We run robotics evening classes, and I want a robot arm people can have on the desk in front of them: five axes and a two-finger gripper, big enough to watch working, small enough to carry in one hand. Students will program it to pick small things off the bench, turn them over and put them somewhere else. We'd build about ten a year. Our own people will assemble and repair them with hand tools, so nothing should need a specialist to open.

It has to carry 100 g with the hand held out level 420 mm from the centre of the base. It should also reach straight down to the bench at 250 mm out. The gripper should take anything up to 40 mm wide. The whole arm should swing through at least 160°, and come back to the same spot within 5 mm at full reach. After switching on it must find its own position without anyone measuring.

Keep it under 2.5 kg, with the base inside a 180 mm circle, cables aside. The benches are ours, so you may drill them. It's used indoors and dry, in rooms that get to 30 °C in summer, sometimes for a whole evening. The controller box stands beside it with a 12 V, 60 W supply, so the arm's cables should end in plugs there.

---

**What 100 g at arm's length asks**

The worst case is the arm stretched out level. I set the upper arm at 234 mm and the forearm at 86 mm. The fingertips lie 161 to 185 mm beyond the wrist axis, depending on how far the gripper is open. The shoulder leans 70° forward at most and the elbow never straightens past 20°, so a level hand reaches 7 + 220 + 86 + 161 = 474 mm from the base centre with the gripper wide open.

I estimate 0.26 kg for the upper arm, 0.18 for the forearm, 0.15 for the wrist and 0.07 for the gripper, all to be weighed. With their levers and the payload at 0.47 m, the shoulder holds 9.81 x 0.204 = 2.0 N m. The elbow holds about 0.66 N m and the wrist pitch 0.31 N m.

**Motors in the turret, not on the arm**

The simplest elbow has its motor on the joint. A 42 mm stepper weighs 220 g, and at 0.22 m it would add 0.47 N m to the shoulder, which then needs 2.5 N m. A hobby servo is lighter, but at a third of its 2 N m stall torque it gives 0.67 N m, which leaves no margin. So the shoulder and elbow motors sit one above the other in the turret, and belts carry the torque up. Stacking them puts the shoulder axis 150 mm above the bench.

That height still allows a vertical pick. With the shoulder at 65°, the elbow at 99° and the wrist at 16°, the hand points straight down at 250 mm. The wrist is then 166 mm up, and the tips, 40 mm apart, reach 171 mm below it.

**Shoulder: 2 N m without slipping**

A plain 0.26 N m stepper used at half torque would need about 15:1, too much for one belt stage. I use a stepper with a 26.85:1 planetary gearbox, good for 3 N m, and a 27:18 belt. Half of 3 x 1.5 gives 2.25 N m, 12% over the load. The 4 N m peak pulls 4 / 0.0215 = 186 N on the belt. A 10 mm AT5 belt with eight teeth in mesh bears about 280 N.

The shaft is hardened steel, 3.99 mm, so it slides by hand through all four of its bearings. Two uprights carry it, and clips hold it through brass spacers.

**Elbow: two belts**

The elbow motor drives a double pulley that runs free on the shoulder shaft. A long belt climbs from there inside the arm to teeth on the forearm. The stages are 42:12 and 40:18, 7.8:1 in all. At half its 0.26 N m the motor gives 1.0 N m there, which I rate at 0.85 for losses. In return, the controller must turn the elbow motor whenever the shoulder moves. A sliding idler tensions the long belt from the arm's back.

An M8 screw clamps the elbow. A brass tube inside is 0.2 mm shorter than the stack, so it takes the screw's force once the plastic is lightly squeezed.

**Turning the turret without wobble**

A thrust bearing under a centre bolt would be flat and simple, but it resists tilt only while the bolt stays tight, and plastic creeps. Two 30 x 42 x 7 bearings spaced 14 mm apart need no adjustment; 2.0 N m puts about 143 N on each. A 14-tooth pinion walks round a fixed ring of 64 teeth. The ratio of 4.6:1 gives 0.55 N m, enough to bring the stretched arm (about 0.07 kg m²) to 45°/s in 0.15 s.

The level arm would tip a free-standing base, so four M5 screws come up through the bench.

**Wrist and gripper**

Two standard servos turn the wrist. They hold their own position and are rated 0.65 N m. A bearing opposite the pitch servo and another round the roll neck share the side loads with their outputs.

Pivoting jaws would pinch wide objects at an angle, so each finger hangs on a parallelogram and the pads stay parallel from 0 to 48 mm. Two geared cranks share one small gearmotor. Its 0.1 N m gives 0.1 / (2 x 0.029) = 1.7 N at the pads when nearly closed. Holding 100 g between two rubber pads takes about 1 N at a friction of 0.5.

**Printed shapes for ten a year**

Ten sets a year never repay a mould, and milling hollow, curved shells from solid wastes most of the block. Filament printing suits them. Most structural walls are 2.4 mm or more, and pieces are split so that most bearing seats print upright or open upward. These seats are then bored or milled and pivot holes drilled, because prints aren't round enough.

Pieces that hold the steppers are ASA for the heat, as is the base pinion; the uprights, spindle, arm foot, fixed gear ring and printed pulleys are PETG; the base drum, turret cover, arm shells, forearm, wrist shells and palm are PLA. The shaft is ground steel, the sleeves and the spacers at shoulder and elbow are turned brass, and the pads are cut from rubber sheet. Motors, belts, bearings, screws and switches are bought.

**Cables and finding home**

Base, shoulder and elbow each have a lever switch that trips just before the end of travel. One bundle enters the turret through a 15 mm hole. Its four bench plugs pass one at a time, and a clamp inside takes the pull. A second bundle climbs the arm's back to its far side, where the servos and gripper unplug. Both have a spare turn on the bench for the swing.

**Building and opening it**

The turret frame goes together on its floor and is pressed into the base, and a cap closes it from below. The arm's foot goes in with all three belts looped, then the shaft slides through. The turret's cover then comes down, its slots passing the shaft. The lowest idler goes into the foot, the far arm shell takes the other three and the forearm, the long belt is laid in, and the near halves close over it. Three screws open the upper arm shells once the elbow screw is out.

**Against the brief**

- 100 g at 420 mm, level: reach met, 474 mm with the gripper open. Every joint's rating exceeds its load; the shoulder's 12% rests on estimated masses and leaves out belt losses, so the lift is to be tested; if it fails, the 27:18 belt needs a larger ratio.
- Bench at 250 mm, hand vertical: met.
- 40 mm objects: met, 48 mm.
- Turning things over: missed on the bench. The hand rolls 180° in all, but held level its wrist stays 150 + 234 cos 70° + 86 cos 110° = 201 mm up, too high to set things down turned over. Shoulder and wrist need more travel, or the buyer must be asked whether a raised stand would do.
- 160° swing: met, 180° between stops.
- Return within 5 mm: to be tested. The base gear's 0.3 mm backlash alone gives 0.3 x 480 / 48 = 3 mm at the tips. Gearbox, belts and servos add to that; past 5 mm, the gear must mesh closer.
- Finds its own position: met, by three switches and the servos' own sensors.
- Repair with hand tools: met for the arm shells, which screws hold together. How much of the arm must come off before the turret cover lifts is to be tested.
- Under 2.5 kg: 2.2 kg estimated, to be weighed.
- Carrying in one hand: not shown; the model has no handle or joint lock, so a grip on the folded arm has yet to be tried.
- Base inside 180 mm: met; the farthest point, the switch plug, is 79 mm from the centre.
- 12 V, 60 W: both servos stalled take 2 x 6 V x 2.6 A = 31 W. Whether the other 29 W covers steppers, gripper and converter losses is to be measured; if not, the controller must stagger the peaks.
- Plugs at the controller: met, with four from the turret, one from the arm and one from the base switch.
- A whole evening at 30 °C: to be tested. I estimate motors at 60 to 65 °C in a 25 °C room, so 65 to 70 °C in a 30 °C one. PETG bears about 70 °C and at worst would leave no margin, so the turret floor, both motor mounts and the base pinion are ASA, which bears about 90 °C and leaves 20 °C. It warps more, so their fits need a trial print before release. Liquid thread lock can crack it, so the set screws, the upright screws and those into the steppers are ordered with a dry locking patch instead; the model gives only their sizes. Peak currents are limited to 2 s in any minute. The turret cover and the pieces round the servos are PLA, which softens near 55 °C; they need measuring too, and become ASA if they come close.

Some weak spots stay open. No joint has a brake, so the arm sinks when power goes; shorting the motor windings only slows it. If a loaded trial shows that it can hurt a hand, it needs a brake. The controller, not a stop, keeps the gripper from folding into the upper arm; a stop must be added. The wrist bearing's stub stands on a floor only 1.9 mm thick, whose strength must be worked out.

design.py (build123d, millimetres) builds the pieces and their assembly, and ends with product, the parts list, where each made piece names the folder of its shop programs. Its other words: bodies: what moves as one, the first standing still; joins: how the copies of a body hold; joints: a tree, each at 0 in the pose drawn; stops: copies that meet at the end of a range; loops: pins that close a linkage; couples: gears, screws, belts and cables; cables: drawn only; order: each copy with the way it comes from, and how far; show: about six seconds of the product at work; stands: false if it is held, hung or bolted down; mounted: what a wall, door or bench holds; bends: pressed aside as the other moves; yearly: how many are made in a year; spec: the ratings, loads, sizes and flows of such a product; drives: what moves each axis; tools: tool points with their payload. Part 1 of 4:

FILE: design.py
"""A printed five-axis desktop arm with a two-finger linkage gripper."""
import functools
import math

from build123d import *


# Every link is drawn in its own frame: z along it, y along its hinge, x toward its front.
# "Near" is the -y side, "far" the +y side. A pair of sizes is a span, from and to.

# ---------------------------------------------------------------- axes and pose
SHOULDER = (7, 150)  # x and z of the shoulder axis
UPPER_ARM_L = 234
FOREARM_L = 86
ROLL_X = -6.5  # the roll axis lies behind the wrist axis
LEAN, ELBOW_BEND, WRIST_BEND, ROLL, CRANK_ANGLE = 11, 61, 94, -6, 58.5
BASE_RANGE = (-120, 60)  # from stop to stop, as is the shoulder's
LEAN_RANGE = (-20, 70)
ELBOW_RANGE = (20, 156)  # folded, it meets a stop
WRIST_RANGE = (-20, 100)
ROLL_RANGE = (-90, 90)
CRANK_RANGE = (10.5, 80)

# ---------------------------------------------------------------- shop sizes
WALL = 2.4
PLAY = 0.2  # between printed faces that pass each other
PRESS = 0.08  # bearing seats are cut after printing, and are tighter by this
PUSH, SLIP = 0.03, 0.01  # a fit that a hand press closes; what comes off an axle that slips into its bearings
LEAD_IN, TUBE_LEAD_IN = 0.4, 0.3
M3_HOLE, PIVOT_HOLE = 3.4, 3.2
M3_SINK = 6.8  # countersink for ISO 10642
M3_COUNTERBORE = 6.2
WASHER, LARGE_WASHER = (3.2, 7, 0.5), (3.2, 9, 0.8)  # ISO 7089 and ISO 7093 for M3
INSERT_D, INSERT_L = 4, 4  # heat-set insert M3
NUT_SLOT, SET_NUT_R = (5.7, 2.6), 3.4  # for an M3 nut; how far a set screw's nut lies from the shaft's axis
PILOT_29, PILOT_22 = 2.3, 1.7  # for tapping screws 2.9 and 2.2
B684, B686, B688 = (4, 5.6, 9, 4), (6, 8.2, 13, 5), (8, 10.6, 16, 5)  # bore, inner ring, outside, width
B6700, B6704, B6806 = (10, 11.4, 15, 4), (20, 22.3, 27, 4), (30, 33.2, 42, 7)
DOWEL_D, DOWEL_L, DOWEL_HOLE = 3, 10, 3.1  # ISO 2338
E_CLIP, E_GROOVE = (3.2, 7, 0.6), 0.7  # DIN 6799: bore, outside, thickness; its groove's width

# ---------------------------------------------------------------- bought drives
NEMA_S, NEMA_PITCH, NEMA_PILOT, NEMA_CORNER = 42.3, 31, 22, 4.5  # NEMA 17 face
NEMA_L, NEMA_GEARED_L, NEMA_CAPS = 34, 25, (8, 9)
NEMA_SHAFT = (5, 24, 4.5)  # diameter, length, over the flat
NEMA_SOCKET, NEMA_SOCKET_AT = (9.9, 4, 4.5), 5.5  # JST PH, four ways: width, reach, height; from the motor's back
GEARBOX_D, GEARBOX_L, GEARBOX_PCD = 36, 35, 28  # planetary, 26.85:1
GEARBOX_SHAFT = (8, 20, 7)
SERVO_L, SERVO_W, SERVO_AXIS = 40.4, 20, 10.1  # standard hobby servo; its axis from the nearer end
SERVO_EARS, SERVO_EAR_T, SERVO_HOLES = 54.5, 2.5, (49.5, 10)
SERVO_DOWN, SERVO_UP, SERVO_COLLAR, SERVO_SPLINE = 26.7, 10, 11.6, 15.4  # from the ears' underside
SERVO_MID = SERVO_AXIS - SERVO_L / 2
HORN_D, HORN_PCD, HORN_TOP, HORN_T = 20, 14, 16.6, 2.5  # round 25-tooth horn
N20_W, N20_H, N20_GEARS, N20_CAN, N20_SHAFT, N20_SCREWS = 12, 10, 9, 15, (3, 10, 2.5), 9
SENSOR_W, SENSOR_T, SENSOR_BORE = 11, 2.2, (4, 3.5)  # hollow-shaft potentiometer

# ---------------------------------------------------------------- gears and belts
PRESSURE_ANGLE = 25
BASE_MODULE, RING_TEETH, PINION_TEETH = 1.5, 64, 14
CRANK_MODULE, CRANK_TEETH = 3, 8
BACKLASH = 0.3
HTD3 = dict(pitch=3, back=0.8, land=0.38, tooth=[(0.85, 0), (0.75, 0.7), (0.35, 1.14)])
AT5 = dict(pitch=5, back=0.9, land=0.6, tooth=[(1.8, 0), (1.25, 1.2)])
SHOULDER_TEETH, SHOULDER_BELT_TEETH, SHOULDER_BELT_Y = (27, 18), 60, (12.4, 22.4)  # AT5 300
PULLEY_SCREWS_AT = (0, 100)  # two M4 set screws in grooves of the small pulley, the first on the shaft's flat
MOTOR_TEETH, MOTOR_BELT_TEETH, MOTOR_BELT_Y = (42, 12), 60, (-11.5, -5.5)  # HTD 3M 180
ELBOW_TEETH, LONG_BELT_TEETH, LONG_BELT_Y = (40, 18), 193, (-4.5, 4.5)  # HTD 3M 579

# ---------------------------------------------------------------- base
DRUM_R, DRUM_BORE, DRUM_H, DRUM_FLOOR = (58, 61.5), 55, 29, 3  # the drum widens upward
RING_SCREW_Z, RING_SCREW_AT, RING_SCREW_SEAT = 6.5, -79, 56.8
RING_Z, RING_SKIRT_TOP = (DRUM_FLOOR, 21), 10.5
BENCH_HOLES_R = 36  # four M5 screws come up through the bench
BASE_SWITCH_AT, BASE_SWITCH_R, BASE_SWITCH_Z, BASE_SWITCH_X = -86, 66.4, 20.8, 4.5  # the board is square to the radius at that x of its own
PEDESTAL_D, BASE_BEARINGS_Z = 49, (4, 18)
PEDESTAL_TOP = BASE_BEARINGS_Z[1] + B6806[3]
SPINDLE_END, SPINDLE_FLANGE_D, SPINDLE_CAP_T = BASE_BEARINGS_Z[0] - PLAY, 42, 2.4  # the cap seats on the spindle, not on the bearing
SPINDLE_R, SPINDLE_SCREWS_AT, SPINDLE_DOWELS_AT = 11.5, (45, 135, 225, 315), (90, 180)
BASE_LUG_AT, LUG_HALF = 180, 10  # the lugs that meet the stops; their half width in degrees
PINION_Z, PINION_HUB = (12.5, 20.5), (17, 28)  # teeth; hub diameter and top
PINION_SCREW_Z = (PINION_Z[1] + PINION_HUB[1]) / 2

# ---------------------------------------------------------------- turret
SKIRT_R, SKIRT_Z, SKIRT_EDGE, COVER_WALL = 68.5, (30, 39), 0.8, 2
RIM_X, RIM_Y, RIM_R, RIM_Z, COVER_TOP = (-53, 55), 52, 14, 143, 148
OPENING_X, OPENING_Y = (-46, 32), 31
SLOT_W, SLOT_Z = 5, 141.5
SKIRT_HOLE_Z, SKIRT_HOLES, SKIRT_SINK = 36, (0, 90, 180, 270), 5.5
STRIKER_AT, STRIKER_SPACER = -139, (3.2, 6, 2.5)  # the washer on the rear screw stands off the skirt, and presses the base switch by 2.1
COVER_SCREWS = (STRIKER_AT, 90)
LEDGES, LEDGE_W, LEDGE_Z = (60, 180, 300), 4, 38.6  # ribs in the cover, which stand in notches of the floor's rim
CABLE_HOLE_AT, CABLE_HOLE_Z, CABLE_HOLE_D = -148, 54, 15
FLOOR_R, FLOOR_Z, FLOOR_RIM = 66.2, (30, 36), (62.5, 40.5)
VENT_D, VENT_R, VENTS = 12, 48, (60, 90, 120, 240, 270, 300)  # air comes in under the skirt and leaves round the arm
FLOOR_CLIP_AT = (-57.5, -4, 44)  # a clamp takes the pull of the turret's bundle
BASE_MOTOR_AT = 3
MOTORS_X = -3  # shoulder and elbow motor, one above the other
NEAR_UPRIGHT_Y, FAR_UPRIGHT_Y = (-26, -20), (24.5, 30.5)
UPRIGHT_X, UPRIGHT_Z, UPRIGHT_TOP_R = (-38, 32), (34.6, 137), 13
LEG_X = (-32, 26)
UPRIGHT_NUT_Z = 41
ELBOW_MOUNT_T, SHOULDER_MOUNT_T = 4, 6
ELBOW_MOUNT_Y, SHOULDER_MOUNT_Y = -16.4, 4.4  # the motors' faces
ELBOW_MOUNT_SCREWS = [(x, z) for x in LEG_X for z in (89, 117)]
SHOULDER_MOUNT_SCREWS = [(LEG_X[0], 54), (LEG_X[0], 90), (LEG_X[1], 90)]
ELBOW_TRAVEL, SHOULDER_TRAVEL = (-1.5, 1.5), (-2.5, 1.5)  # of the motors in their slots; down tightens the belts
JACKS, JACK_HALF = [(UPRIGHT_X[0] - 5, 17.5), (UPRIGHT_X[1] + 5, 17.5)], 4.7  # two screws draw the shoulder motor down and keep it there
JACK_LUG_Z, JACK_NUT_Z, JACK_EAR_Z = (74, 83.5), 77.5, (87, 95)  # on the upright; on the mount
LEAN_STOP_R, LEAN_STOP_ARC, LEAN_STOP_H = (13, 21.5), 20, 3.5
BRIDGE_X, BRIDGE_Z, BRIDGE_SCREW = (-37, -20), (128, 136.4), (-32, 132)
SHOULDER_SWITCH = (-27.7, -0.7, 138.4)
SHAFT_D, SHAFT_HOLE, SHAFT_Y = B684[0] - SLIP, 4.1, (-50, 49)  # the shaft slides through its four bearings by hand
SHAFT_SPACER = (SHAFT_HOLE, 6, 2)  # through it each clip bears on an inner ring
E_CLIPS_Y = (NEAR_UPRIGHT_Y[0] - PLAY - E_GROOVE, FAR_UPRIGHT_Y[1] + PLAY)
NOSE_D, END_PLAY = 6.4, 0.1  # cones on foot and pulley lead in between the bearings and meet their inner rings only

# ---------------------------------------------------------------- upper arm
FOOT_R, FOOT_NEAR, FOOT_FAR, FOOT_FRONT = 22, (-16, -13), (7, 11), 2.5
FOOT_NOSE_Y, PULLEY_NOSE_Y = NEAR_UPRIGHT_Y[1] + END_PLAY, FAR_UPRIGHT_Y[0] - END_PLAY
PULLEY_SCREWS = [(14 * math.cos(math.radians(a)), 14 * math.sin(math.radians(a))) for a in (45, 135, 225, 315)]
PULLEY_SCREW_Y, SHOULDER_PULLEY_Y = 19, (FOOT_FAR[1], 22.5)
DOUBLE_PULLEY_Y = (-12.5, -11.7, -5.3, -4.7, 4.8, 6.3)
DOUBLE_PULLEY_SEATS = (DOUBLE_PULLEY_Y[0] + B684[3], DOUBLE_PULLEY_Y[-1] - B684[3])  # their floors
ARM_HALF, ARM_BOTTOM, BACK_TOP, TONGUE_TOP = 17, 49.5, 219.5, 100
LIP_X, LIP_Z, FRONT_BLEND = 3.3, 47.3, 1  # the shells reach lower in front of the foot
ARM_BACK = [(-31.9, ARM_BOTTOM), (-42, 111), (-23.3, 231)]
ARM_FRONT = [(18.8, LIP_Z), (1.5, 112)]
ARM_THROAT = [ARM_FRONT[1], (0, 132), (1.3, 153), (5.3, 175), (11, 191), (22.5, 223)]
BACK_CHAMFER, HOLLOW_STEP = (9, 6), 9.6  # along x, along y; the hollow is narrower under it
FORK_HALF, FORK_R, BELT_SLOT = 12, 27, 5.4
CHEEK_R, CHEEK_RIM, CHEEK_RING_R, CHEEK_TOP, RECESS_R = 25.2, 19.5, 22, 20.4, 16.5
RECESS_Y, DISC_Y = 18, (18.3, 19.3)
AXLE, AXLE_HOLE = (8.3, B6700[0] - SLIP, 2 * DISC_Y[1] - PLAY), 10.1  # bore, outside, length: this tube takes the force of the M8 screw, at 4 N m
BEARING_SPACER, DISC_SPACER = (AXLE_HOLE, 12, 1), (AXLE_HOLE, 12, DISC_Y[0] - FORK_HALF - B6700[3])  # they bear on the inner rings only
SCALLOP = ((19, 194), 10.3)
IDLERS = [(-5.8, 192.5), (-25.6, 119), (-8.2, 60.4)]  # on the three shell screws
SLEEVE, SLEEVE_SEAT, SLEEVE_HOLE = (4.3, B686[0] - SLIP, 2 * ARM_HALF - PLAY), B686[0] - PUSH, 6.1  # the idlers' axles; they locate the shells and take the force of the screws
ELBOW_STOP_R, ELBOW_STOP_ARC = (6, 11.8), (15, 60)  # a pad round the top sleeve, between the cheeks
TENSION_Z, TENSION_X, TENSION_PIN_L = 173, (-17, -7), 24  # a fourth idler slides so far, and takes up 6 mm of the long belt
TENSION_SCREW_Y, TENSION_SCREW_L, TENSION_NUT_X, RAIL_Y, RAIL_W = 9, 16, -26, 6, 13  # two set screws push its pin, from the arm's back
CLIP_SCREWS, CLIP_REACH, CLIP_BORE, CLIP_T = [(-26, 133), (-15, 184)], 10.5, 8, 1.2  # cable clamps on the far side; they squeeze the spiral wrap
PAIRS_X, PAIRS_Y, PAIRS_Z = -27, (20.5, 26, 32.8), 150  # between them the leads of the servos and the gripper unplug
TIE_AT, TIE_SPAN, TIE_BORE, TIE_W = (-71, 5, 34), 13, 10, 2.5
SPARE_HOLES = [((-3, 185.8), 3.2), ((3.2, 179.4), 1.6), ((1.8, 174), 1.6), ((0.8, 167), 1.6)]
STRIP_AT, STRIP_TILT = (-9.3, 146.8), 10
ELBOW_SWITCH_AT, ELBOW_SWITCH_TILT = (-1.7, 169.8), 29

# ---------------------------------------------------------------- forearm
ROOT_R, ROOT_HALF, GROOVE_HALF, END_R = 25.5, 11, 4.9, 23
PANEL_Y, BOSS_Y, BOSS_R = -14.5, -17.8, (34.5, 32)  # the boss covers the corners of the pitch servo's pocket
FOREARM_TOP = [(-25.4, -2), (-27, 35), (-25.8, 69), (-22.7, 90.7)]
FOREARM_UNDER = [(18.6, 17.4), (12, 29), (9.4, 40), (11, 51), (15, 62.5), (21.3, 78.3)]
PANEL_EDGE, PANEL_SLOPE = [(-11.2, 24.8), (13, 56.6)], 3
PITCH_SERVO_TILT = 13
EAR_SCREW_Y = (-11.3, -14.5)  # the heads' seats, toward the elbow and under the wrist cheek
ELBOW_STRIKER = (10.9, 61.6)
STUB_D = B688[0] + 0.01  # a light fit, as the stub stands on the thin floor of the servo's pocket: the wrist bearing goes on and off by hand

# ---------------------------------------------------------------- wrist housing
WRIST_R, WRIST_BODY, WRIST_END = 24, 24.5, 85
WRIST_BACK = [(-23.9, -2), (-24.8, 12), (-24.8, 55), (-22.8, WRIST_END)]
WRIST_FRONT = [(9.8, WRIST_END), (14.4, 70), (19.9, 41.7), (23.8, WRIST_BODY), (24, 0)]
BULGE, BULGE_HALF = [(18, WRIST_BODY), (26.8, WRIST_BODY), (32, 51), (31.6, 59), (14.4, 70.5), (10, 66)], 12.5
NEAR_CHEEK, FAR_CHEEK = (18.3, 25), (25, 30.6)
NEAR_FACE = [(NEAR_CHEEK[1], 22), (22, 28), (22, 41), (23, 42), (21, 78), (21, WRIST_END)]  # half width along the housing
FAR_FACE = [(FAR_CHEEK[1], 30), (23, 44), (21, 78), (21, WRIST_END)]
ROLL_SERVO_Z, ROLL_BEARING_Z, EAR_FLOAT = 52.5, 72.5, 0.5  # the bearing sets the hub's height, and the servo follows it
NOSE_SCREWS, WRIST_STUD = [(ROLL_X - 13, 81.5), (ROLL_X + 13, 81.5)], (-21.2, 38.3)
NOSE_SCREW_L = 40  # their inserts go in from the far face, clear of the neck's bore
NOSE_INSERT_Y = NOSE_SCREW_L - NEAR_FACE[-1][0]
NECK_D, HUB_DOWEL_DEPTH = 24, 6.5

# ---------------------------------------------------------------- gripper
FLANGE_R, FLANGE_Z = 25, (87.5, 91.5)
ANCHOR_AT, ANCHOR_R, ANCHOR_T, ANCHOR_EAR, WRAP_D = 237.5, 33, 2.4, 1.6, 8.5  # a post on the flange, to which the black lead is tied
PALM_HALF, PALM_SHOULDER, PALM_TIP = 2.5, 117, (7, 132)
CRANK_PIVOT, LINK_PIVOT, LINK_L = (CRANK_MODULE * CRANK_TEETH / 2, 107), (5.8, 127.2), 29.5
LINK_W, LINK_T, CRANK_T, CRANK_HUB_R = 6.8, 3, 4.5, 9.6
FINGER_OUT, FINGER_IN, PAD_FACE, PAD_SPAN = 1.3, -5.5, -11, (3.5, 29)  # from the finger's lower pivot
PAD_CORNER = 0.8
GRIP_MOTOR_Y, GRIP_BOARD_Y = 1, -19.5
GRIP_FLAT, GRIP_SCREW_Y, GRIP_COLLAR = 150, -6.2, (17.2, -11.1)  # the drive crank's set screw; its collar's diameter and face
GRIP_BOARD, GRIP_BOARD_Z = (18, 20), 103
GRIP_BOARD_HOLES = [(-0.5, 7.3), (6.3, 7.3)]
GRIP_WIRES, GRIP_MOTOR_WIRES = [(-4.2 + 2.2 * k, 3.1) for k in range(6)], [(-7.2, 4.6), (-7.2, 7.4)]

# ---------------------------------------------------------------- boards
BOARD_T, PIN_PITCH, PLUG_L, PLUG_KEY, SHROUD = 1.6, 2.54, (9, 14), (2, 0.8), (0.8, 5)  # plugs of one row and of two; a socket's wall and depth
STOP_BOARD, STOP_HOLES = (40, 16), [(-4, 4), (15, 4)]
STOP_SWITCH, STOP_SWITCH_PINS = (5.5, 4.75), [(5.5 + k * 5.08, -0.2) for k in (-1, 0, 1)]
LEVER_ROOT = (STOP_SWITCH[0] - 5.4, STOP_SWITCH[1] + 3.25)
STOP_SOCKET_PINS = [(-10.5, 3.75 - k * 2.5) for k in range(4)]
STRIP, STRIP_HOLE = (11.5, 33), (-2.8, -2)
STRIP_PINS = [(0, 14.5 - k * PIN_PITCH) for k in (0, 2, 3, 4, 5)]  # the second pin is pulled, as a key
STRIP_WIRES = [(-3.8, y) for x, y in STRIP_PINS]
STOP_HOLE_D, STOP_SWITCH_DRILL, STOP_SOCKET_DRILL = 3.2, 1.2, 1
STRIP_HOLE_D, STRIP_DRILL, GRIP_BOARD_HOLE_D, GRIP_DRILL = 2.4, 1, 2.2, 0.8

UP = (Align.CENTER, Align.CENTER, Align.MIN)
DOWN = (Align.CENTER, Align.CENTER, Align.MAX)
CUT = Mode.SUBTRACT
NEAR, FAR = (0, -1, 0), (0, 1, 0)


# ================================================================ helpers
def polar(r, degrees):
    return r * math.cos(math.radians(degrees)), r * math.sin(math.radians(degrees))


def side(y):
    """The side view's plane at that y; a negative amount extrudes toward +y."""
    return Plane.XZ.offset(-y)


def aim(point, way, x_way=None):
    """A place whose z points that way."""
    return Location(Plane(origin=point, z_dir=way, x_dir=x_way))


def radial(degrees, r, z):
    return aim((*polar(r, degrees), z), (*polar(1, degrees), 0), (*polar(1, degrees + 90), 0))


def wheel_at(x, y, z, degrees=0):
    """A wheel's z along +y, its x at that angle in the side view."""
    return Pos(x, y, z) * Rot(0, -degrees, 0) * Rot(-90, 0, 0)


def rounds(points, d, y0, y1, mode=CUT, d1=None):
    """Holes or bosses along y at points of the side view; with d1, cones."""
    with Locations(*[aim((x, y0, z), FAR if y1 > y0 else NEAR, (1, 0, 0)) for x, z in points]):
        if d1:
            Cone(d / 2, d1 / 2, abs(y1 - y0), align=UP, mode=mode)
        else:
            Cylinder(d / 2, abs(y1 - y0), align=UP, mode=mode)


def seat(points, d, mouth, floor):
    """A bearing seat along y with its lead-in."""
    rounds(points, d, mouth, floor)
    rounds(points, d + 2 * LEAD_IN, mouth, mouth + math.copysign(LEAD_IN, floor - mouth), d1=d)


def block(xs, ys, zs, mode=Mode.ADD):
    with Locations((sum(xs) / 2, sum(ys) / 2, sum(zs) / 2)):
        Box(abs(xs[1] - xs[0]), abs(ys[1] - ys[0]), abs(zs[1] - zs[0]), mode=mode)


def disc(d, z0, z1, mode=Mode.ADD, at=(0, 0), d1=None):
    with Locations((*at, z0)):
        if d1:
            Cone(d / 2, d1 / 2, z1 - z0, align=UP, mode=mode)
        else:
            Cylinder(d / 2, z1 - z0, align=UP, mode=mode)


def slab(sketch, y0, y1, mode=Mode.ADD):
    """Extrudes a side view between two values of y."""
    extrude(side(y0) * sketch, amount=abs(y1 - y0), dir=FAR if y1 > y0 else NEAR, mode=mode)


def outline(points):
    area = sum(a[0] * b[1] - a[1] * b[0] for a, b in zip(points, [*points[1:], points[0]]))
    with BuildSketch() as sketch:
        Polygon(*(points if area > 0 else points[::-1]), align=None)
    return sketch.sketch


def slot(at, travel, d, degrees):
    with BuildSketch() as sketch:
        with Locations(at):
            SlotCenterToCenter(travel, d, rotation=degrees)
    return sketch.sketch


def sector(radii, start, end):
    """A piece of a ring between two angles."""
    with BuildSketch() as face:
        with BuildLine():
            for r in radii:
                CenterArc((0, 0), r, start, end - start)
            for a in (start, end):
                Line(*[polar(r, a) for r in radii])
        make_face()
    return face.sketch


def x_on(line, z):
    """Where a line of two points crosses that height."""
    (x0, z0), (x1, z1) = line
    return x0 + (x1 - x0) * (z - z0) / (z1 - z0)


def d_shape(d, over_flat):
    """A round with a flat toward +x."""
    with BuildSketch() as sketch:
        Circle(d / 2)
        with Locations((over_flat, 0)):
            Rectangle(d, d, mode=CUT)
    return sketch.sketch


def gear(module, teeth, tip, root, thin, keep=None, turn=0):
    """Involute teeth on a root circle, the first toward +x; each is thinner by thin at the pitch circle."""
    pitch = module * teeth / 2
    base = pitch * math.cos(math.radians(PRESSURE_ANGLE))
    involute = lambda r: math.tan(math.acos(min(base / r, 1))) - math.acos(min(base / r, 1))
    half = lambda r: math.degrees((math.pi * module / 2 - thin) / (2 * pitch) + involute(pitch) - involute(r))
    low = max(base, root - 0.2)
    flank = [polar(r, -half(r)) for r in (low, (low + tip) / 2, tip)]
    other = [(x, -y) for x, y in flank[::-1]]
    with BuildSketch() as tooth:
        with BuildLine():
            ThreePointArc(*flank)
            ThreePointArc(flank[2], (tip + (0.12 * module if keep else 0), 0), other[0])
            ThreePointArc(*other)
            Polyline(other[2], polar(root - 0.5, half(low)), polar(root - 0.5, -half(low)), flank[0])
        make_face()
    with BuildSketch() as wheel:
        Circle(root)
        with Locations(*[Rot(0, 0, turn + 360 * k / teeth) for k in keep or range(teeth)]):
            add(tooth.sketch)
    return wheel.sketch


def pitch_r(belt, teeth):
    return belt["pitch"] * teeth / (2 * math.pi)


def toothed(belt, teeth, turn=0):
    """A timing pulley's section, one groove at that angle."""
    r = pitch_r(belt, teeth) - belt["land"]
    with BuildSketch() as wheel:
        Circle(r)
        with PolarLocations(r, teeth, turn):
            if belt is AT5:
                Polygon((0.3, 2.1), (-1.3, 1.35), (-1.3, -1.35), (0.3, -2.1), align=None, mode=CUT)
            else:
                with Locations((0.2, 0)):
                    SlotCenterToCenter(1, 2, mode=CUT)
    return wheel.sketch


class BeltPath:
    """A pitch line, anticlockwise round wheels (x, z, r); a wheel on the belt's back has a negative r."""

    def __init__(self, wheels):
        pairs = list(zip(wheels, [*wheels[1:], wheels[0]]))
        heads = [math.atan2(b[1] - a[1], b[0] - a[0]) - math.asin((b[2] - a[2]) / math.dist(a[:2], b[:2])) for a, b in pairs]
        self.legs, self.length = [], 0
        for k, (a, b) in enumerate(pairs):
            wrap = (heads[k] - heads[k - 1]) * math.copysign(1, a[2]) % math.tau * abs(a[2])
            run = math.sqrt(math.dist(a[:2], b[:2]) ** 2 - (b[2] - a[2]) ** 2)
            self.legs.append((self.length, wrap, heads[k - 1], *a))
            self.length += wrap + run

    def point(self, s, out):
        s %= self.length
        start, wrap, head, x, z, r = [leg for leg in self.legs if leg[0] <= s + 1e-9][-1]
        head, run = head + min(s - start, wrap) / r, max(s - start - wrap, 0)
        return x + (r + out) * math.sin(head) + run * math.cos(head), z - (r + out) * math.cos(head) + run * math.sin(head)

    def first_tooth(self, groove):
        """Where a tooth lies if the first wheel has a groove at that angle."""
        return (math.radians(groove + 90) - self.legs[0][2]) * self.legs[0][5]

    def groove(self, k, first, teeth):
        """The angle of a groove of wheel k."""
        start, wrap, head, x, z, r = self.legs[k]
        return math.degrees(head + (first - start - wrap / 2) % (self.length / teeth) / r + wrap / 2 / r) - 90


def motor_below(belt, wheels, teeth):
    """The belt from a wheel on the shoulder axis to a motor that hangs as low as the belt lets it."""
    path = lambda z: BeltPath([(*SHOULDER, pitch_r(belt, wheels[0])), (MOTORS_X, z, pitch_r(belt, wheels[1]))])
    z = SHOULDER[1] / 2
    for _ in range(20):
        z += (path(z).length - teeth * belt["pitch"]) / 2
    return path(z), z


def tensioned():
    """The elbow's belt, and the place of the idler that takes up its slack."""
    on_back, on_teeth = -B686[2] / 2 - HTD3["back"], B686[2] / 2 + HTD3["land"] + HTD3["tooth"][-1][1]
    path = lambda x: BeltPath([(0, UPPER_ARM_L, pitch_r(HTD3, ELBOW_TEETH[0])), (*IDLERS[1], on_teeth), (0, 0, pitch_r(HTD3, ELBOW_TEETH[1])),
                               (*IDLERS[2], on_back), (x, TENSION_Z, on_teeth), (*IDLERS[0], on_back)])
    x = sum(TENSION_X) / 2
    for _ in range(20):
        x -= path(x).length - LONG_BELT_TEETH * HTD3["pitch"]
    return path(x), (x, TENSION_Z)


SHOULDER_BELT, SHOULDER_MOTOR_Z = motor_below(AT5, SHOULDER_TEETH, SHOULDER_BELT_TEETH)
MOTOR_BELT, ELBOW_MOTOR_Z = motor_below(HTD3, MOTOR_TEETH, MOTOR_BELT_TEETH)
LONG_BELT, TENSIONER = tensioned()
# Each wheel is turned so that its grooves take the belt's teeth.
SHOULDER_FIRST = SHOULDER_BELT.first_tooth(90 - LEAN)
LONG_FIRST = LONG_BELT.first_tooth(-ELBOW_BEND)
DOUBLE_TURN = LONG_BELT.groove(2, LONG_FIRST, LONG_BELT_TEETH) - LEAN
MOTOR_FIRST = MOTOR_BELT.first_tooth(DOUBLE_TURN)
BASE_MOTOR = polar(BASE_MODULE * (RING_TEETH - PINION_TEETH) / 2, BASE_MOTOR_AT)
NEMA_HOLES = [(x * NEMA_PITCH / 2, y * NEMA_PITCH / 2) for x in (-1, 1) for y in (-1, 1)]
GEARBOX_HOLES = [polar(GEARBOX_PCD / 2, a) for a in (45, 135, 225, 315)]
EAR_HOLES = [(SERVO_MID + x * SERVO_HOLES[0] / 2, y * SERVO_HOLES[1] / 2) for x in (-1, 1) for y in (-1, 1)]
HORN_HOLES = [polar(HORN_PCD / 2, a) for a in (0, 90, 180, 270)]
RING_SCREWS = [RING_SCREW_AT + 90 * k for k in range(4)]
BENCH_HOLES = [polar(BENCH_HOLES_R, a + 45) for a in RING_SCREWS]
UPRIGHT_SCREWS = [(x, sum(ys) / 2) for ys in (NEAR_UPRIGHT_Y, FAR_UPRIGHT_Y) for x in LEG_X]
SPINDLE_SCREWS, SPINDLE_DOWELS = [polar(SPINDLE_R, a) for a in SPINDLE_SCREWS_AT], [polar(SPINDLE_R, a) for a in SPINDLE_DOWELS_AT]
LEAN_LUG_AT = sum(LEAN_RANGE) / 2 - 90  # on the foot; it hangs straight down in the middle of the range
ELBOW = [(0, UPPER_ARM_L)]
CENTRE = [(0, 0)]

# Places of the links, and of what is screwed to them
ARM = Pos(SHOULDER[0], 0, SHOULDER[1]) * Rot(0, LEAN, 0)
FORE = ARM * Pos(0, 0, UPPER_ARM_L) * Rot(0, ELBOW_BEND, 0)
WRIST = FORE * Pos(0, 0, FOREARM_L) * Rot(0, WRIST_BEND, 0)
HAND = WRIST * Pos(ROLL_X, 0, 0) * Rot(0, 0, ROLL)
PITCH_SERVO = wheel_at(0, ROOT_HALF, FOREARM_L, 90 - PITCH_SERVO_TILT)  # in the forearm
ROLL_SERVO = Pos(ROLL_X, 0, ROLL_SERVO_Z) * Rot(0, 0, 180)  # in the wrist housing
BASE_SWITCH = radial(BASE_SWITCH_AT, BASE_SWITCH_R, BASE_SWITCH_Z) * Pos(-BASE_SWITCH_X, 0, 0)
FLOOR_CLIP = Pos(*FLOOR_CLIP_AT) * Rot(0, 0, 180)
TURRET_SWITCH = Pos(*SHOULDER_SWITCH) * Rot(0, 0, -90)
ELBOW_SWITCH = wheel_at(ELBOW_SWITCH_AT[0], ARM_HALF, ELBOW_SWITCH_AT[1], 90 - ELBOW_SWITCH_TILT)  # on the upper arm
STRIP_PLACE = Pos(STRIP_AT[0], -ARM_HALF, STRIP_AT[1]) * Rot(0, STRIP_TILT, 0) * Rot(90, 0, 0)  # on the upper arm
GRIP_BOARD_PLACE = aim((-CRANK_PIVOT[0], GRIP_BOARD_Y, GRIP_BOARD_Z), NEAR, (-1, 0, 0))  # on the palm


def spot(place, x=0, y=0, z=0):
    return list((place * Pos(x, y, z)).position)


def in_side_view(place, points):
    return [tuple(spot(place, *p)[::2]) for p in points]


EAR_SCREWS = in_side_view(PITCH_SERVO, EAR_HOLES)
BRACKET_SCREWS = in_side_view(GRIP_BOARD_PLACE, GRIP_BOARD_HOLES)


# ================================================================ base
def make_base_drum():
    bore, stop = B6806[2] - PRESS, (BASE_LUG_AT + BASE_RANGE[1] + LUG_HALF, BASE_LUG_AT + BASE_RANGE[0] - LUG_HALF + 360)
    with BuildPart() as drum:
        disc(2 * DRUM_R[0], 0, DRUM_H, d1=2 * DRUM_R[1])
        chamfer(drum.edges().filter_by(GeomType.CIRCLE), 0.5)
        disc(2 * DRUM_BORE, DRUM_FLOOR, DRUM_H, CUT)
        disc(2 * DRUM_BORE, RING_Z[1], DRUM_H, CUT, d1=2 * DRUM_BORE + 6)
        # pedestal for two bearings 6806, with the wall that stops the turret at both ends
        disc(PEDESTAL_D, DRUM_FLOOR, PEDESTAL_TOP)
        extrude(Plane.XY.offset(PEDESTAL_TOP) * sector((SPINDLE_FLANGE_D / 2 + 0.6, PEDESTAL_D / 2), *stop), amount=DRUM_H - PEDESTAL_TOP, dir=(0, 0, 1))
        disc(B6806[2] - 3.5, 0, PEDESTAL_TOP, CUT)
        disc(bore, 0, BASE_BEARINGS_Z[0] + B6806[3], CUT)
        disc(B6806[2] + 2 * LEAD_IN, 0, BASE_BEARINGS_Z[0] - LEAD_IN, CUT)
        disc(B6806[2] + 2 * LEAD_IN, BASE_BEARINGS_Z[0] - LEAD_IN, BASE_BEARINGS_Z[0], CUT, d1=bore)
        disc(bore, BASE_BEARINGS_Z[1], PEDESTAL_TOP, CUT)
        disc(bore, PEDESTAL_TOP - LEAD_IN, PEDESTAL_TOP, CUT, d1=B6806[2] + 2 * LEAD_IN)
        for hole in BENCH_HOLES:  # bosses for M5 inserts
            disc(15, DRUM_FLOOR, 10, at=hole)
            disc(6, 0, 10, CUT, at=hole)
        with Locations(*[radial(a, RING_SCREW_SEAT, RING_SCREW_Z) for a in RING_SCREWS]):
            Cylinder(4, 4, align=UP, mode=CUT)
            Cylinder(M3_HOLE / 2, 3, align=DOWN, mode=CUT)
        with Locations(BASE_SWITCH * Pos(*STOP_HOLES[0])):  # pad for the home switch
            Cone(4, 3.3, 8, align=DOWN)
            Cylinder(PILOT_29 / 2, 8, align=DOWN, mode=CUT)
    return drum.part


def make_base_gear():
    """The fixed ring that the base pinion walks round."""
    pitch, outside = BASE_MODULE * RING_TEETH / 2, DRUM_BORE - 0.1
    gaps = gear(BASE_MODULE, RING_TEETH, pitch + 1.25 * BASE_MODULE, pitch - 0.85 * BASE_MODULE, -BACKLASH / 2, turn=BASE_MOTOR_AT)
    with BuildPart() as ring:
        disc(2 * outside, *RING_Z)
        chamfer(ring.edges().filter_by(GeomType.CIRCLE), LEAD_IN)
        disc(2 * (pitch - 1.5 * BASE_MODULE), *RING_Z, CUT)
        extrude(Plane.XY.offset(RING_SKIRT_TOP) * gaps, amount=RING_Z[1], mode=CUT)
        with Locations(*[radial(a, outside, RING_SCREW_Z) for a in RING_SCREWS]):
            Cylinder(INSERT_D / 2, INSERT_L + 2, align=DOWN, mode=CUT)
    return ring.part


def make_base_pinion():
    pitch = BASE_MODULE * PINION_TEETH / 2
    with BuildPart() as pinion:
        extrude(Plane.XY.offset(PINION_Z[0]) * gear(BASE_MODULE, PINION_TEETH, pitch + BASE_MODULE, pitch - 1.25 * BASE_MODULE, BACKLASH / 2), amount=PINION_Z[1] - PINION_Z[0])
        disc(PINION_HUB[0], PINION_Z[1], PINION_HUB[1])
        extrude(d_shape(NEMA_SHAFT[0] + 0.1, NEMA_SHAFT[2] + 0.1), amount=PINION_HUB[1], mode=CUT)
        disc(NEMA_SHAFT[0] + 0.1, PINION_HUB[1] - 1.5, PINION_HUB[1], CUT)
        with Locations(radial(0, 0, PINION_SCREW_Z)):  # the set screw and its nut
            Cylinder(PIVOT_HOLE / 2, PINION_HUB[0], align=UP, mode=CUT)
        block((SET_NUT_R - PLAY, SET_NUT_R - PLAY + NUT_SLOT[1]), (-NUT_SLOT[0] / 2, NUT_SLOT[0] / 2), (PINION_SCREW_Z - 3.3, PINION_HUB[1]), CUT)
    return pinion.part


def make_turret_spindle():
    """Runs in the drum's two bearings; the floor is screwed and dowelled to its flange."""
    top, shoulder = FLOOR_Z[0], PEDESTAL_TOP + 1
    with BuildPart() as spindle:
        disc(B6806[0] + PUSH, SPINDLE_END, PEDESTAL_TOP)
        chamfer(spindle.edges().filter_by(GeomType.CIRCLE).sort_by(Axis.Z)[0], 2 * LEAD_IN)
        disc(B6806[1], PEDESTAL_TOP, shoulder)
        disc(SPINDLE_FLANGE_D, shoulder, top)
        extrude(Plane.XY.offset(shoulder) * sector((B6806[1] / 2, PEDESTAL_D / 2), BASE_LUG_AT - LUG_HALF, BASE_LUG_AT + LUG_HALF), amount=top - shoulder, dir=(0, 0, 1))
        for hole in SPINDLE_SCREWS:
            disc(INSERT_D, top - INSERT_L - 1, top, CUT, at=hole)
        for hole in SPINDLE_DOWELS:
            disc(DOWEL_HOLE, top - DOWEL_L / 2, top, CUT, at=hole)
        disc(INSERT_D, SPINDLE_END, SPINDLE_END + 9, CUT)
    return spindle.part


def make_spindle_cap():
    """Shuts the lower bearing's inner ring in."""
    with BuildPart() as cap:
        disc(B6806[1] + 1, 0, SPINDLE_CAP_T)
        disc(M3_HOLE, 0, SPINDLE_CAP_T, CUT)
        disc(M3_HOLE, SPINDLE_CAP_T - (M3_SINK - M3_HOLE) / 2, SPINDLE_CAP_T, CUT, d1=M3_SINK)
    return cap.part


# ================================================================ turret
def make_turret_floor():
    with BuildPart() as floor:
        disc(2 * FLOOR_R, FLOOR_Z[0], FLOOR_RIM[1])
        chamfer(floor.edges().filter_by(GeomType.CIRCLE).sort_by(Axis.Z)[-1], 1)
        disc(2 * FLOOR_RIM[0], FLOOR_Z[1], FLOOR_RIM[1], CUT)
        with Locations(*[radial(a, FLOOR_R, LEDGE_Z) for a in LEDGES]):
            Box(LEDGE_W + PLAY, 5, 10, align=(Align.CENTER, Align.MIN, Align.CENTER), mode=CUT)
        with Locations(*[radial(a, FLOOR_R - 1, SKIRT_HOLE_Z) for a in COVER_SCREWS]):
            Box(10, 7, 5, align=DOWN)
        with Locations(*[radial(a, FLOOR_R, SKIRT_HOLE_Z) for a in COVER_SCREWS]):
            Cylinder(INSERT_D / 2, 7, align=DOWN, mode=CUT)
        for a in VENTS:
            disc(VENT_D, *FLOOR_Z, CUT, at=polar(VENT_R, a))
        with Locations(FLOOR_CLIP * Pos(2 - CLIP_REACH / 2, 0)):
            Box(CLIP_REACH + 4, 8, FLOOR_CLIP_AT[2] - FLOOR_Z[1], align=DOWN)
        disc(PILOT_29, FLOOR_Z[1], FLOOR_CLIP_AT[2], CUT, at=FLOOR_CLIP_AT[:2])
        for hole in SPINDLE_SCREWS:
            disc(M3_HOLE, *FLOOR_Z, CUT, at=hole)
            disc(M3_HOLE, FLOOR_Z[1] - (M3_SINK - M3_HOLE) / 2, FLOOR_Z[1], CUT, at=hole, d1=M3_SINK)
        for hole in SPINDLE_DOWELS:
            disc(DOWEL_HOLE, FLOOR_Z[0], FLOOR_Z[0] + DOWEL_L / 2 + PLAY, CUT, at=hole)
        # a pocket lets the shoulder motor down to the end of its slots
        motor = SHOULDER_MOUNT_Y - GEARBOX_L
        block((MOTORS_X - NEMA_S / 2 + 1, MOTORS_X + NEMA_S / 2 - 1), (motor + 1, motor - NEMA_GEARED_L - 1), (FLOOR_Z[0] + 3, FLOOR_Z[1]), CUT)
        # NEMA 17 face
        disc(NEMA_PILOT + 0.2, *FLOOR_Z, CUT, at=BASE_MOTOR)
        for hole in [(BASE_MOTOR[0] + x, BASE_MOTOR[1] + y) for x, y in NEMA_HOLES] + UPRIGHT_SCREWS:
            disc(M3_HOLE, *FLOOR_Z, CUT, at=hole)
            disc(M3_SINK, FLOOR_Z[0], FLOOR_Z[0] + (M3_SINK - M3_HOLE) / 2, CUT, at=hole, d1=M3_HOLE)
        for x, y in UPRIGHT_SCREWS:  # pockets that locate the uprights' legs
            block((x - 6.15, x + 6.15), (y - 3.15, y + 3.15), (UPRIGHT_Z[0], FLOOR_Z[1]), CUT)
    return floor.part


def upright(ys, window, screws, travel):
    """A portal that carries one shoulder bearing; only its round top shows."""
    inner = min(ys, key=abs)
    with BuildSketch() as face:
        Polygon((UPRIGHT_X[0], UPRIGHT_Z[0]), (UPRIGHT_X[1], UPRIGHT_Z[0]), (UPRIGHT_X[1], UPRIGHT_Z[1] - 3), (SHOULDER[0] + UPRIGHT_TOP_R, SHOULDER[1] - 7), (SHOULDER[0] + UPRIGHT_TOP_R, SHOULDER[1]),
                (SHOULDER[0] - UPRIGHT_TOP_R, SHOULDER[1]), (SHOULDER[0] - UPRIGHT_TOP_R, SHOULDER[1] - 7), (-18, UPRIGHT_Z[1]), (UPRIGHT_X[0], UPRIGHT_Z[1]), align=None)
        with Locations(SHOULDER):
            Circle(UPRIGHT_TOP_R)
        with Locations((MOTORS_X, UPRIGHT_Z[0])):
            RectangleRounded(LEG_X[1] - LEG_X[0] - 12, 2 * (window - UPRIGHT_Z[0]), 4, mode=CUT)
        with Locations(*[(x, z + sum(travel) / 2) for x, z in screws]):
            SlotCenterToCenter(travel[1] - travel[0], M3_HOLE, rotation=90, mode=CUT)
        with Locations(BRIDGE_SCREW):
            Circle(M3_HOLE / 2, mode=CUT)
        with Locations(*[(x, UPRIGHT_NUT_Z + 1.3) for x in LEG_X]):  # windows for M3 nuts
            Rectangle(*NUT_SLOT, mode=CUT)
        with Locations(SHOULDER):
            Circle(B684[2] / 2 - 0.8, mode=CUT)
    with BuildPart() as plate:
        slab(face.sketch, *ys)
        seat([SHOULDER], B684[2] - PRESS, inner, inner + math.copysign(B684[3], inner))
        for x in LEG_X:
            disc(M3_HOLE, UPRIGHT_Z[0], UPRIGHT_NUT_Z + 6.5, CUT, at=(x, sum(ys) / 2))
    return plate.part


def make_near_upright():
    with BuildPart() as plate:
        add(upright(NEAR_UPRIGHT_Y, ELBOW_MOTOR_Z + NEMA_S / 2 + ELBOW_TRAVEL[1] + 1.5, ELBOW_MOUNT_SCREWS, ELBOW_TRAVEL))
        for start in (LEAN_LUG_AT - LEAN_RANGE[0] + LUG_HALF, LEAN_LUG_AT - LEAN_RANGE[1] - LUG_HALF - LEAN_STOP_ARC):  # the shoulder's stops
            slab(Pos(*SHOULDER) * sector(LEAN_STOP_R, start, start + LEAN_STOP_ARC), NEAR_UPRIGHT_Y[0], NEAR_UPRIGHT_Y[1] + LEAN_STOP_H)
        rounds([(SHOULDER[0] - 0.5, SHOULDER[1] + 7.5)], 2.5, *NEAR_UPRIGHT_Y)  # spare holes
        rounds([(SHOULDER[0] + 6.8, SHOULDER[1] + 3.5)], 2, *NEAR_UPRIGHT_Y)
    return plate.part


def make_far_upright():
    with BuildPart() as plate:
        add(upright(FAR_UPRIGHT_Y, SHOULDER_MOTOR_Z + 16, SHOULDER_MOUNT_SCREWS, SHOULDER_TRAVEL))
        block((JACKS[0][0], JACKS[1][0]), FAR_UPRIGHT_Y, JACK_LUG_Z)
        for x, y in JACKS:  # lugs with the jack screws' nuts
            block((x - JACK_HALF, x + JACK_HALF), (y - JACK_HALF, FAR_UPRIGHT_Y[1]), JACK_LUG_Z)
            block((x - NUT_SLOT[0] / 2, x + NUT_SLOT[0] / 2), (y - JACK_HALF, y + 3.3), (JACK_NUT_Z - PLAY, JACK_NUT_Z - PLAY + NUT_SLOT[1]), CUT)
            disc(M3_HOLE, *JACK_LUG_Z, CUT, at=(x, y))
    return plate.part


def sunk_holes(points, y_face, y_back):
    """Countersunk M3 holes along y."""
    rounds(points, M3_HOLE, y_face, y_back)
    rounds(points, M3_SINK, y_face, y_face + math.copysign((M3_SINK - M3_HOLE) / 2, y_back - y_face), d1=M3_HOLE)


def make_elbow_motor_mount():
    """Slides on the near upright to tension the belt; NEMA 17 face."""
    front = ELBOW_MOUNT_Y + ELBOW_MOUNT_T
    with BuildPart() as mount:
        with BuildSketch(side(front)):
            with Locations((MOTORS_X, ELBOW_MOTOR_Z)):
                RectangleRounded(UPRIGHT_X[1] - UPRIGHT_X[0], 41, 4)
                Circle(NEMA_PILOT / 2 + 0.1, mode=CUT)
        extrude(amount=ELBOW_MOUNT_T)
        rounds(ELBOW_MOUNT_SCREWS, 10, front, NEAR_UPRIGHT_Y[1], Mode.ADD)
        rounds(ELBOW_MOUNT_SCREWS, INSERT_D, front, NEAR_UPRIGHT_Y[1])
        sunk_holes([(MOTORS_X + x, ELBOW_MOTOR_Z + z) for x, z in NEMA_HOLES], front, ELBOW_MOUNT_Y)
    return mount.part


def make_shoulder_motor_mount():
    """Slides on the far upright to tension the belt; takes the gearbox's 22 mm pilot."""
    front, foot = SHOULDER_MOUNT_Y + SHOULDER_MOUNT_T, FAR_UPRIGHT_Y[0]
    low, top, waist = SHOULDER_MOTOR_Z - GEARBOX_D / 2 + 1, JACK_EAR_Z[1], MOTORS_X + GEARBOX_D / 2
    with BuildSketch() as face:
        Polygon((UPRIGHT_X[0], low + 6), (-22, low), (waist, low), (waist, 73), (UPRIGHT_X[1], 76), (UPRIGHT_X[1], top), (UPRIGHT_X[0], top), align=None)
        with Locations((MOTORS_X, SHOULDER_MOTOR_Z)):
            Circle(NEMA_PILOT / 2 + 0.1, mode=CUT)
    with BuildPart() as mount:
        slab(face.sketch, SHOULDER_MOUNT_Y, front)
        block((UPRIGHT_X[0], -22), (front, foot), (low + 6, top))  # a wall on each side of the belt
        block((22, UPRIGHT_X[1]), (front, foot), (76, top))
        for (x, y), edge in zip(JACKS, UPRIGHT_X):
            block((edge, x + math.copysign(JACK_HALF, x)), (SHOULDER_MOUNT_Y, foot), JACK_EAR_Z)
            disc(M3_HOLE, *JACK_EAR_Z, CUT, at=(x, y))
        rounds(SHOULDER_MOUNT_SCREWS, INSERT_D, FAR_UPRIGHT_Y[0], FAR_UPRIGHT_Y[0] - INSERT_L - 2)
        sunk_holes([(MOTORS_X + x, SHOULDER_MOTOR_Z + z) for x, z in GEARBOX_HOLES], front, SHOULDER_MOUNT_Y)
    return mount.part


def make_switch_bridge():
    """Ties the uprights together and carries the shoulder's home switch."""
    ends = NEAR_UPRIGHT_Y[1], FAR_UPRIGHT_Y[0]
    with BuildPart() as bridge:
        block(BRIDGE_X, ends, BRIDGE_Z)
        for hole in STOP_HOLES:
            at = spot(TURRET_SWITCH, *hole)[:2]
            disc(6.4, BRIDGE_Z[1], SHOULDER_SWITCH[2], at=at)
            disc(PILOT_29, BRIDGE_Z[0] + 2, SHOULDER_SWITCH[2], CUT, at=at)
        rounds([BRIDGE_SCREW], INSERT_D, ends[0], ends[0] + INSERT_L + 2)
        rounds([BRIDGE_SCREW], INSERT_D, ends[1], ends[1] - INSERT_L - 2)
    return bridge.part


def skirt_section(z, inset):
    """The skirt's circle in eight arcs, one for each side and corner of the rim."""
    r, marks = SKIRT_R - inset, [90 * k + a for k in range(4) for a in (-33, 33)]
    with BuildSketch(Plane.XY.offset(z)) as section:
        with BuildLine():
            for a, b in zip(marks, [*marks[1:], marks[0] + 360]):
                ThreePointArc(polar(r, a), polar(r, (a + b) / 2), polar(r, b))
        make_face()
    return section.sketch

def rim_section(z, inset):
    with BuildSketch(Plane.XY.offset(z)) as section:
        with Locations((sum(RIM_X) / 2, 0)):
            RectangleRounded(RIM_X[1] - RIM_X[0] - 2 * inset, 2 * (RIM_Y - inset), RIM_R - inset)
    return section.sketch


def make_turret_cover():
    with BuildPart() as cover:
        loft([skirt_section(SKIRT_Z[1], 0), rim_section(RIM_Z, 0), rim_section(RIM_Z + 1.3, 1.3), rim_section(COVER_TOP, 4.3)], ruled=True)
        disc(2 * SKIRT_R, SKIRT_Z[0] + SKIRT_EDGE, SKIRT_Z[1])
        disc(2 * (SKIRT_R - SKIRT_EDGE), SKIRT_Z[0], SKIRT_Z[0] + SKIRT_EDGE, d1=2 * SKIRT_R)
        loft([skirt_section(SKIRT_Z[1], COVER_WALL), rim_section(RIM_Z - 0.8, COVER_WALL), rim_section(COVER_TOP - WALL, 5.4)], ruled=True, mode=CUT)
        extrude(skirt_section(SKIRT_Z[0], COVER_WALL), amount=SKIRT_Z[1] - SKIRT_Z[0], mode=CUT)
        with BuildSketch(Plane.XY.offset(COVER_TOP)):
            with Locations((sum(OPENING_X) / 2, 0)):
                RectangleRounded(OPENING_X[1] - OPENING_X[0], 2 * OPENING_Y, 2)
        extrude(amount=-2 * WALL, mode=CUT)
        # the slots let the cover down past the shoulder shaft
        block((SHOULDER[0] - SLOT_W / 2, SHOULDER[0] + SLOT_W / 2), (-SKIRT_R, SKIRT_R), (SLOT_Z, COVER_TOP), CUT)
        block((SHOULDER[0] - E_CLIP[1] / 2 - 1, SHOULDER[0] + E_CLIP[1] / 2 + 1), (0, E_CLIPS_Y[1] + E_GROOVE + 1), (SLOT_Z, COVER_TOP), CUT)  # room for the far clip
        with Locations(*[radial(a, SKIRT_R, SKIRT_HOLE_Z) for a in (*SKIRT_HOLES, STRIKER_AT)]):
            Cylinder(M3_HOLE / 2, 8, mode=CUT)
        with Locations(*[radial(a, SKIRT_R, SKIRT_HOLE_Z) for a in SKIRT_HOLES]):
            Cone(M3_HOLE / 2, SKIRT_SINK / 2, (SKIRT_SINK - M3_HOLE) / 2, align=DOWN, mode=CUT)
        with Locations(radial(CABLE_HOLE_AT, SKIRT_R, CABLE_HOLE_Z)):
            Cylinder(CABLE_HOLE_D / 2, 20, mode=CUT)
        ledge = outline([(FLOOR_RIM[0] + 1, LEDGE_Z), (SKIRT_R - 1, LEDGE_Z), (FLOOR_R, LEDGE_Z + 9.5), (FLOOR_RIM[0] + 1, LEDGE_Z + 3.5)])
        for a in LEDGES:  # they set the cover's height and clock it
            extrude(Rot(0, 0, a) * (side(0) * ledge), amount=LEDGE_W / 2, both=True)
    return cover.part


# ================================================================ shoulder
def make_shoulder_shaft():
    with BuildPart() as shaft:
        disc(SHAFT_D, 0, SHAFT_Y[1] - SHAFT_Y[0])
        chamfer(shaft.edges().filter_by(GeomType.CIRCLE), LEAD_IN)
        for z in [y - SHAFT_Y[0] for y in E_CLIPS_Y]:  # grooves for DIN 6799 clips
            disc(SHAFT_D, z, z + E_GROOVE, CUT)
            disc(E_CLIP[0], z, z + E_GROOVE)
    return shaft.part


@functools.cache
def make_washer(bore, outside, length):
    with BuildPart() as ring:
        disc(outside, 0, length)
        disc(bore, 0, length, CUT)
    return ring.part


def make_shaft_spacer():
    return make_washer(*SHAFT_SPACER)


def make_shoulder_pulley():
    """AT5, drawn in the upper arm's frame."""
    y0, y1 = SHOULDER_PULLEY_Y
    with BuildPart() as pulley:
        rounds(CENTRE, 2 * FOOT_R + 0.6, y0, y0 + 1.2, Mode.ADD)
        slab(toothed(AT5, SHOULDER_TEETH[0], 90), y0 + 1.2, y1)
        rounds(CENTRE, NOSE_D + 4, y1, PULLEY_NOSE_Y, Mode.ADD, d1=NOSE_D)
        seat(CENTRE, SHAFT_HOLE, y0, PULLEY_NOSE_Y)
        rounds(PULLEY_SCREWS, M3_HOLE, y0, y1)
        rounds(PULLEY_SCREWS, M3_COUNTERBORE, PULLEY_SCREW_Y, y1)
    return pulley.part


def make_double_pulley():
    """HTD 3M; runs free on the shoulder shaft. Its z is the arm's y."""
    a, b, c, d, e, f = DOUBLE_PULLEY_Y
    large, small, bore = 2 * pitch_r(HTD3, MOTOR_TEETH[0]), 2 * pitch_r(HTD3, ELBOW_TEETH[1]), B684[2] - PRESS
    with BuildPart() as pulley:
        disc(large + 2.4, a, b)
        extrude(Plane.XY.offset(b) * toothed(HTD3, MOTOR_TEETH[0]), amount=d - b)
        extrude(Plane.XY.offset(d) * toothed(HTD3, ELBOW_TEETH[1]), amount=e - d)
        disc(small - 0.8, e, f - 0.6, d1=small + 1.4)
        disc(small + 1.4, f - 0.6, f)
        disc(B684[2] - 1.6, a, f, CUT)
        disc(bore, a, DOUBLE_PULLEY_SEATS[0], CUT)
        disc(bore, DOUBLE_PULLEY_SEATS[1], f, CUT)
        disc(B684[2] + 2 * LEAD_IN, a, a + LEAD_IN, CUT, d1=bore)
        disc(bore, f - LEAD_IN, f, CUT, d1=B684[2] + 2 * LEAD_IN)
    return pulley.part


def back_chamfer(line, y_face, size):
    """Cuts the chamfer along a back edge; size is its width along x and its depth along y."""
    out, (wide, deep) = math.copysign(1, y_face), size
    corners = lambda x, z: [(x - wide / deep, y_face - out * (deep + 1), z), (x + wide + wide / deep, y_face + out, z), (x - wide / deep, y_face + out, z)]
    loft([Face(Wire.make_polygon(corners(x, z))) for x, z in line], ruled=True, mode=CUT)


def make_arm_foot():
    """A fork on the shoulder shaft; its tongue is clamped between the shells."""
    back = lambda z, inset=0: (x_on(ARM_BACK[:2], z) + inset, z)
    front = lambda z: (x_on(ARM_FRONT, z) - WALL - 0.15, z)
    top, inside = ARM_BOTTOM - PLAY, ARM_HALF - WALL
    with BuildSketch() as cheek:
        Circle(FOOT_R)
        Polygon((-20, -9), (FOOT_FRONT, 0), (FOOT_FRONT, top), back(top), back(2), align=None)
    with BuildPart() as foot:
        slab(cheek.sketch, *FOOT_NEAR)
        slab(cheek.sketch, *FOOT_FAR)
        slab(outline([back(8), back(8, WALL), back(top, WALL), back(top)]), FOOT_NEAR[1], FOOT_FAR[0])
        slab(outline([back(25, 1), (-8, 25), (-4, 42), (FOOT_FRONT, top), back(top, 1)]), FOOT_NEAR[1], -BELT_SLOT)
        back_chamfer([back(-FOOT_R), back(ARM_BOTTOM)], FOOT_NEAR[0], (6, 1.6))
        # tongue
        slab(outline([back(top, WALL + 0.15), front(top), front(TONGUE_TOP), back(TONGUE_TOP, WALL + 2), back(TONGUE_TOP - 4, WALL + 0.15)]), PLAY - HOLLOW_STEP, HOLLOW_STEP - PLAY)
        slab(outline([back(top, BACK_CHAMFER[0] + 0.65), front(top), front(TONGUE_TOP), back(TONGUE_TOP, BACK_CHAMFER[0] + 0.65)]), -inside, inside)
        slab(outline([back(top, 2 * WALL), (30, top), (30, TONGUE_TOP), back(TONGUE_TOP, 2 * WALL)]), -BELT_SLOT, BELT_SLOT, CUT)
        slab(outline([back(top - 5, 1), back(top - 5, WALL), back(top, 2 * WALL), back(top, 1)]), -BELT_SLOT, FOOT_FAR[0])
        for way in (-1, 1):
            rounds(IDLERS[2:], B686[1], way * B686[3], way * BELT_SLOT, Mode.ADD)
        seat(IDLERS[2:], SLEEVE_SEAT, -inside, inside)
        rounds(CENTRE, 13, FOOT_NEAR[0], FOOT_NOSE_Y, Mode.ADD, d1=NOSE_D)
        rounds(CENTRE, NOSE_D + 2, FOOT_NEAR[1], DOUBLE_PULLEY_Y[0] - END_PLAY, Mode.ADD, d1=NOSE_D)
        rounds(CENTRE, NOSE_D + 2, FOOT_FAR[0], DOUBLE_PULLEY_Y[-1] + END_PLAY, Mode.ADD, d1=NOSE_D)
        seat(CENTRE, SHAFT_HOLE, FOOT_NOSE_Y, FOOT_NEAR[1] + 1)
        seat(CENTRE, SHAFT_HOLE, DOUBLE_PULLEY_Y[-1] + END_PLAY, FOOT_FAR[1])
        slab(sector(LEAN_STOP_R, LEAN_LUG_AT - LUG_HALF, LEAN_LUG_AT + LUG_HALF), FOOT_NEAR[0], FOOT_NEAR[0] - LEAN_STOP_H)  # meets the stops
        rounds(PULLEY_SCREWS, INSERT_D, *FOOT_FAR)
        rounds([(7.5, 10.3)], 2, *FOOT_NEAR)  # spare hole
    return foot.part


# ================================================================ upper arm
def arm_outline(back=0.0, front=0.0):
    """The shells' side view, drawn in by so much at the back and at the front."""
    backs, throat = [(x + back, z) for x, z in ARM_BACK], [(x - front, z) for x, z in ARM_THROAT]
    with BuildSketch() as face:
        with BuildLine():
            Polyline(throat[-1], *backs[::-1], (LIP_X, ARM_BOTTOM), (LIP_X, LIP_Z), (ARM_FRONT[0][0] - front, LIP_Z), throat[0])
            Spline(*throat, tangents=[(-0.26, 1), (0.4, 1)])
        make_face()
    return face.sketch


def fork_gap(grow):
    """Where the forearm swings between the cheeks."""
    x, z = IDLERS[0]
    with BuildSketch() as gap:
        with BuildLine():
            start = (7.5 - grow, 178)
            Spline(start, (x + 11 - grow, z - 2), (x + 7.3 - 0.7 * grow, z + 7.3 - 0.7 * grow), (x - 2, z + 11 - grow), tangents=[(-0.15, 1), (-1, 0.25)])
            Polyline((x - 2, z + 11 - grow), (-12, 212), (-20, BACK_TOP - grow), (-30, BACK_TOP - grow), (-30, UPPER_ARM_L), (40, UPPER_ARM_L), (40, start[1]), start)
        make_face()
        with Locations(*ELBOW):
            Circle(FORK_R + grow)
    return gap.sketch
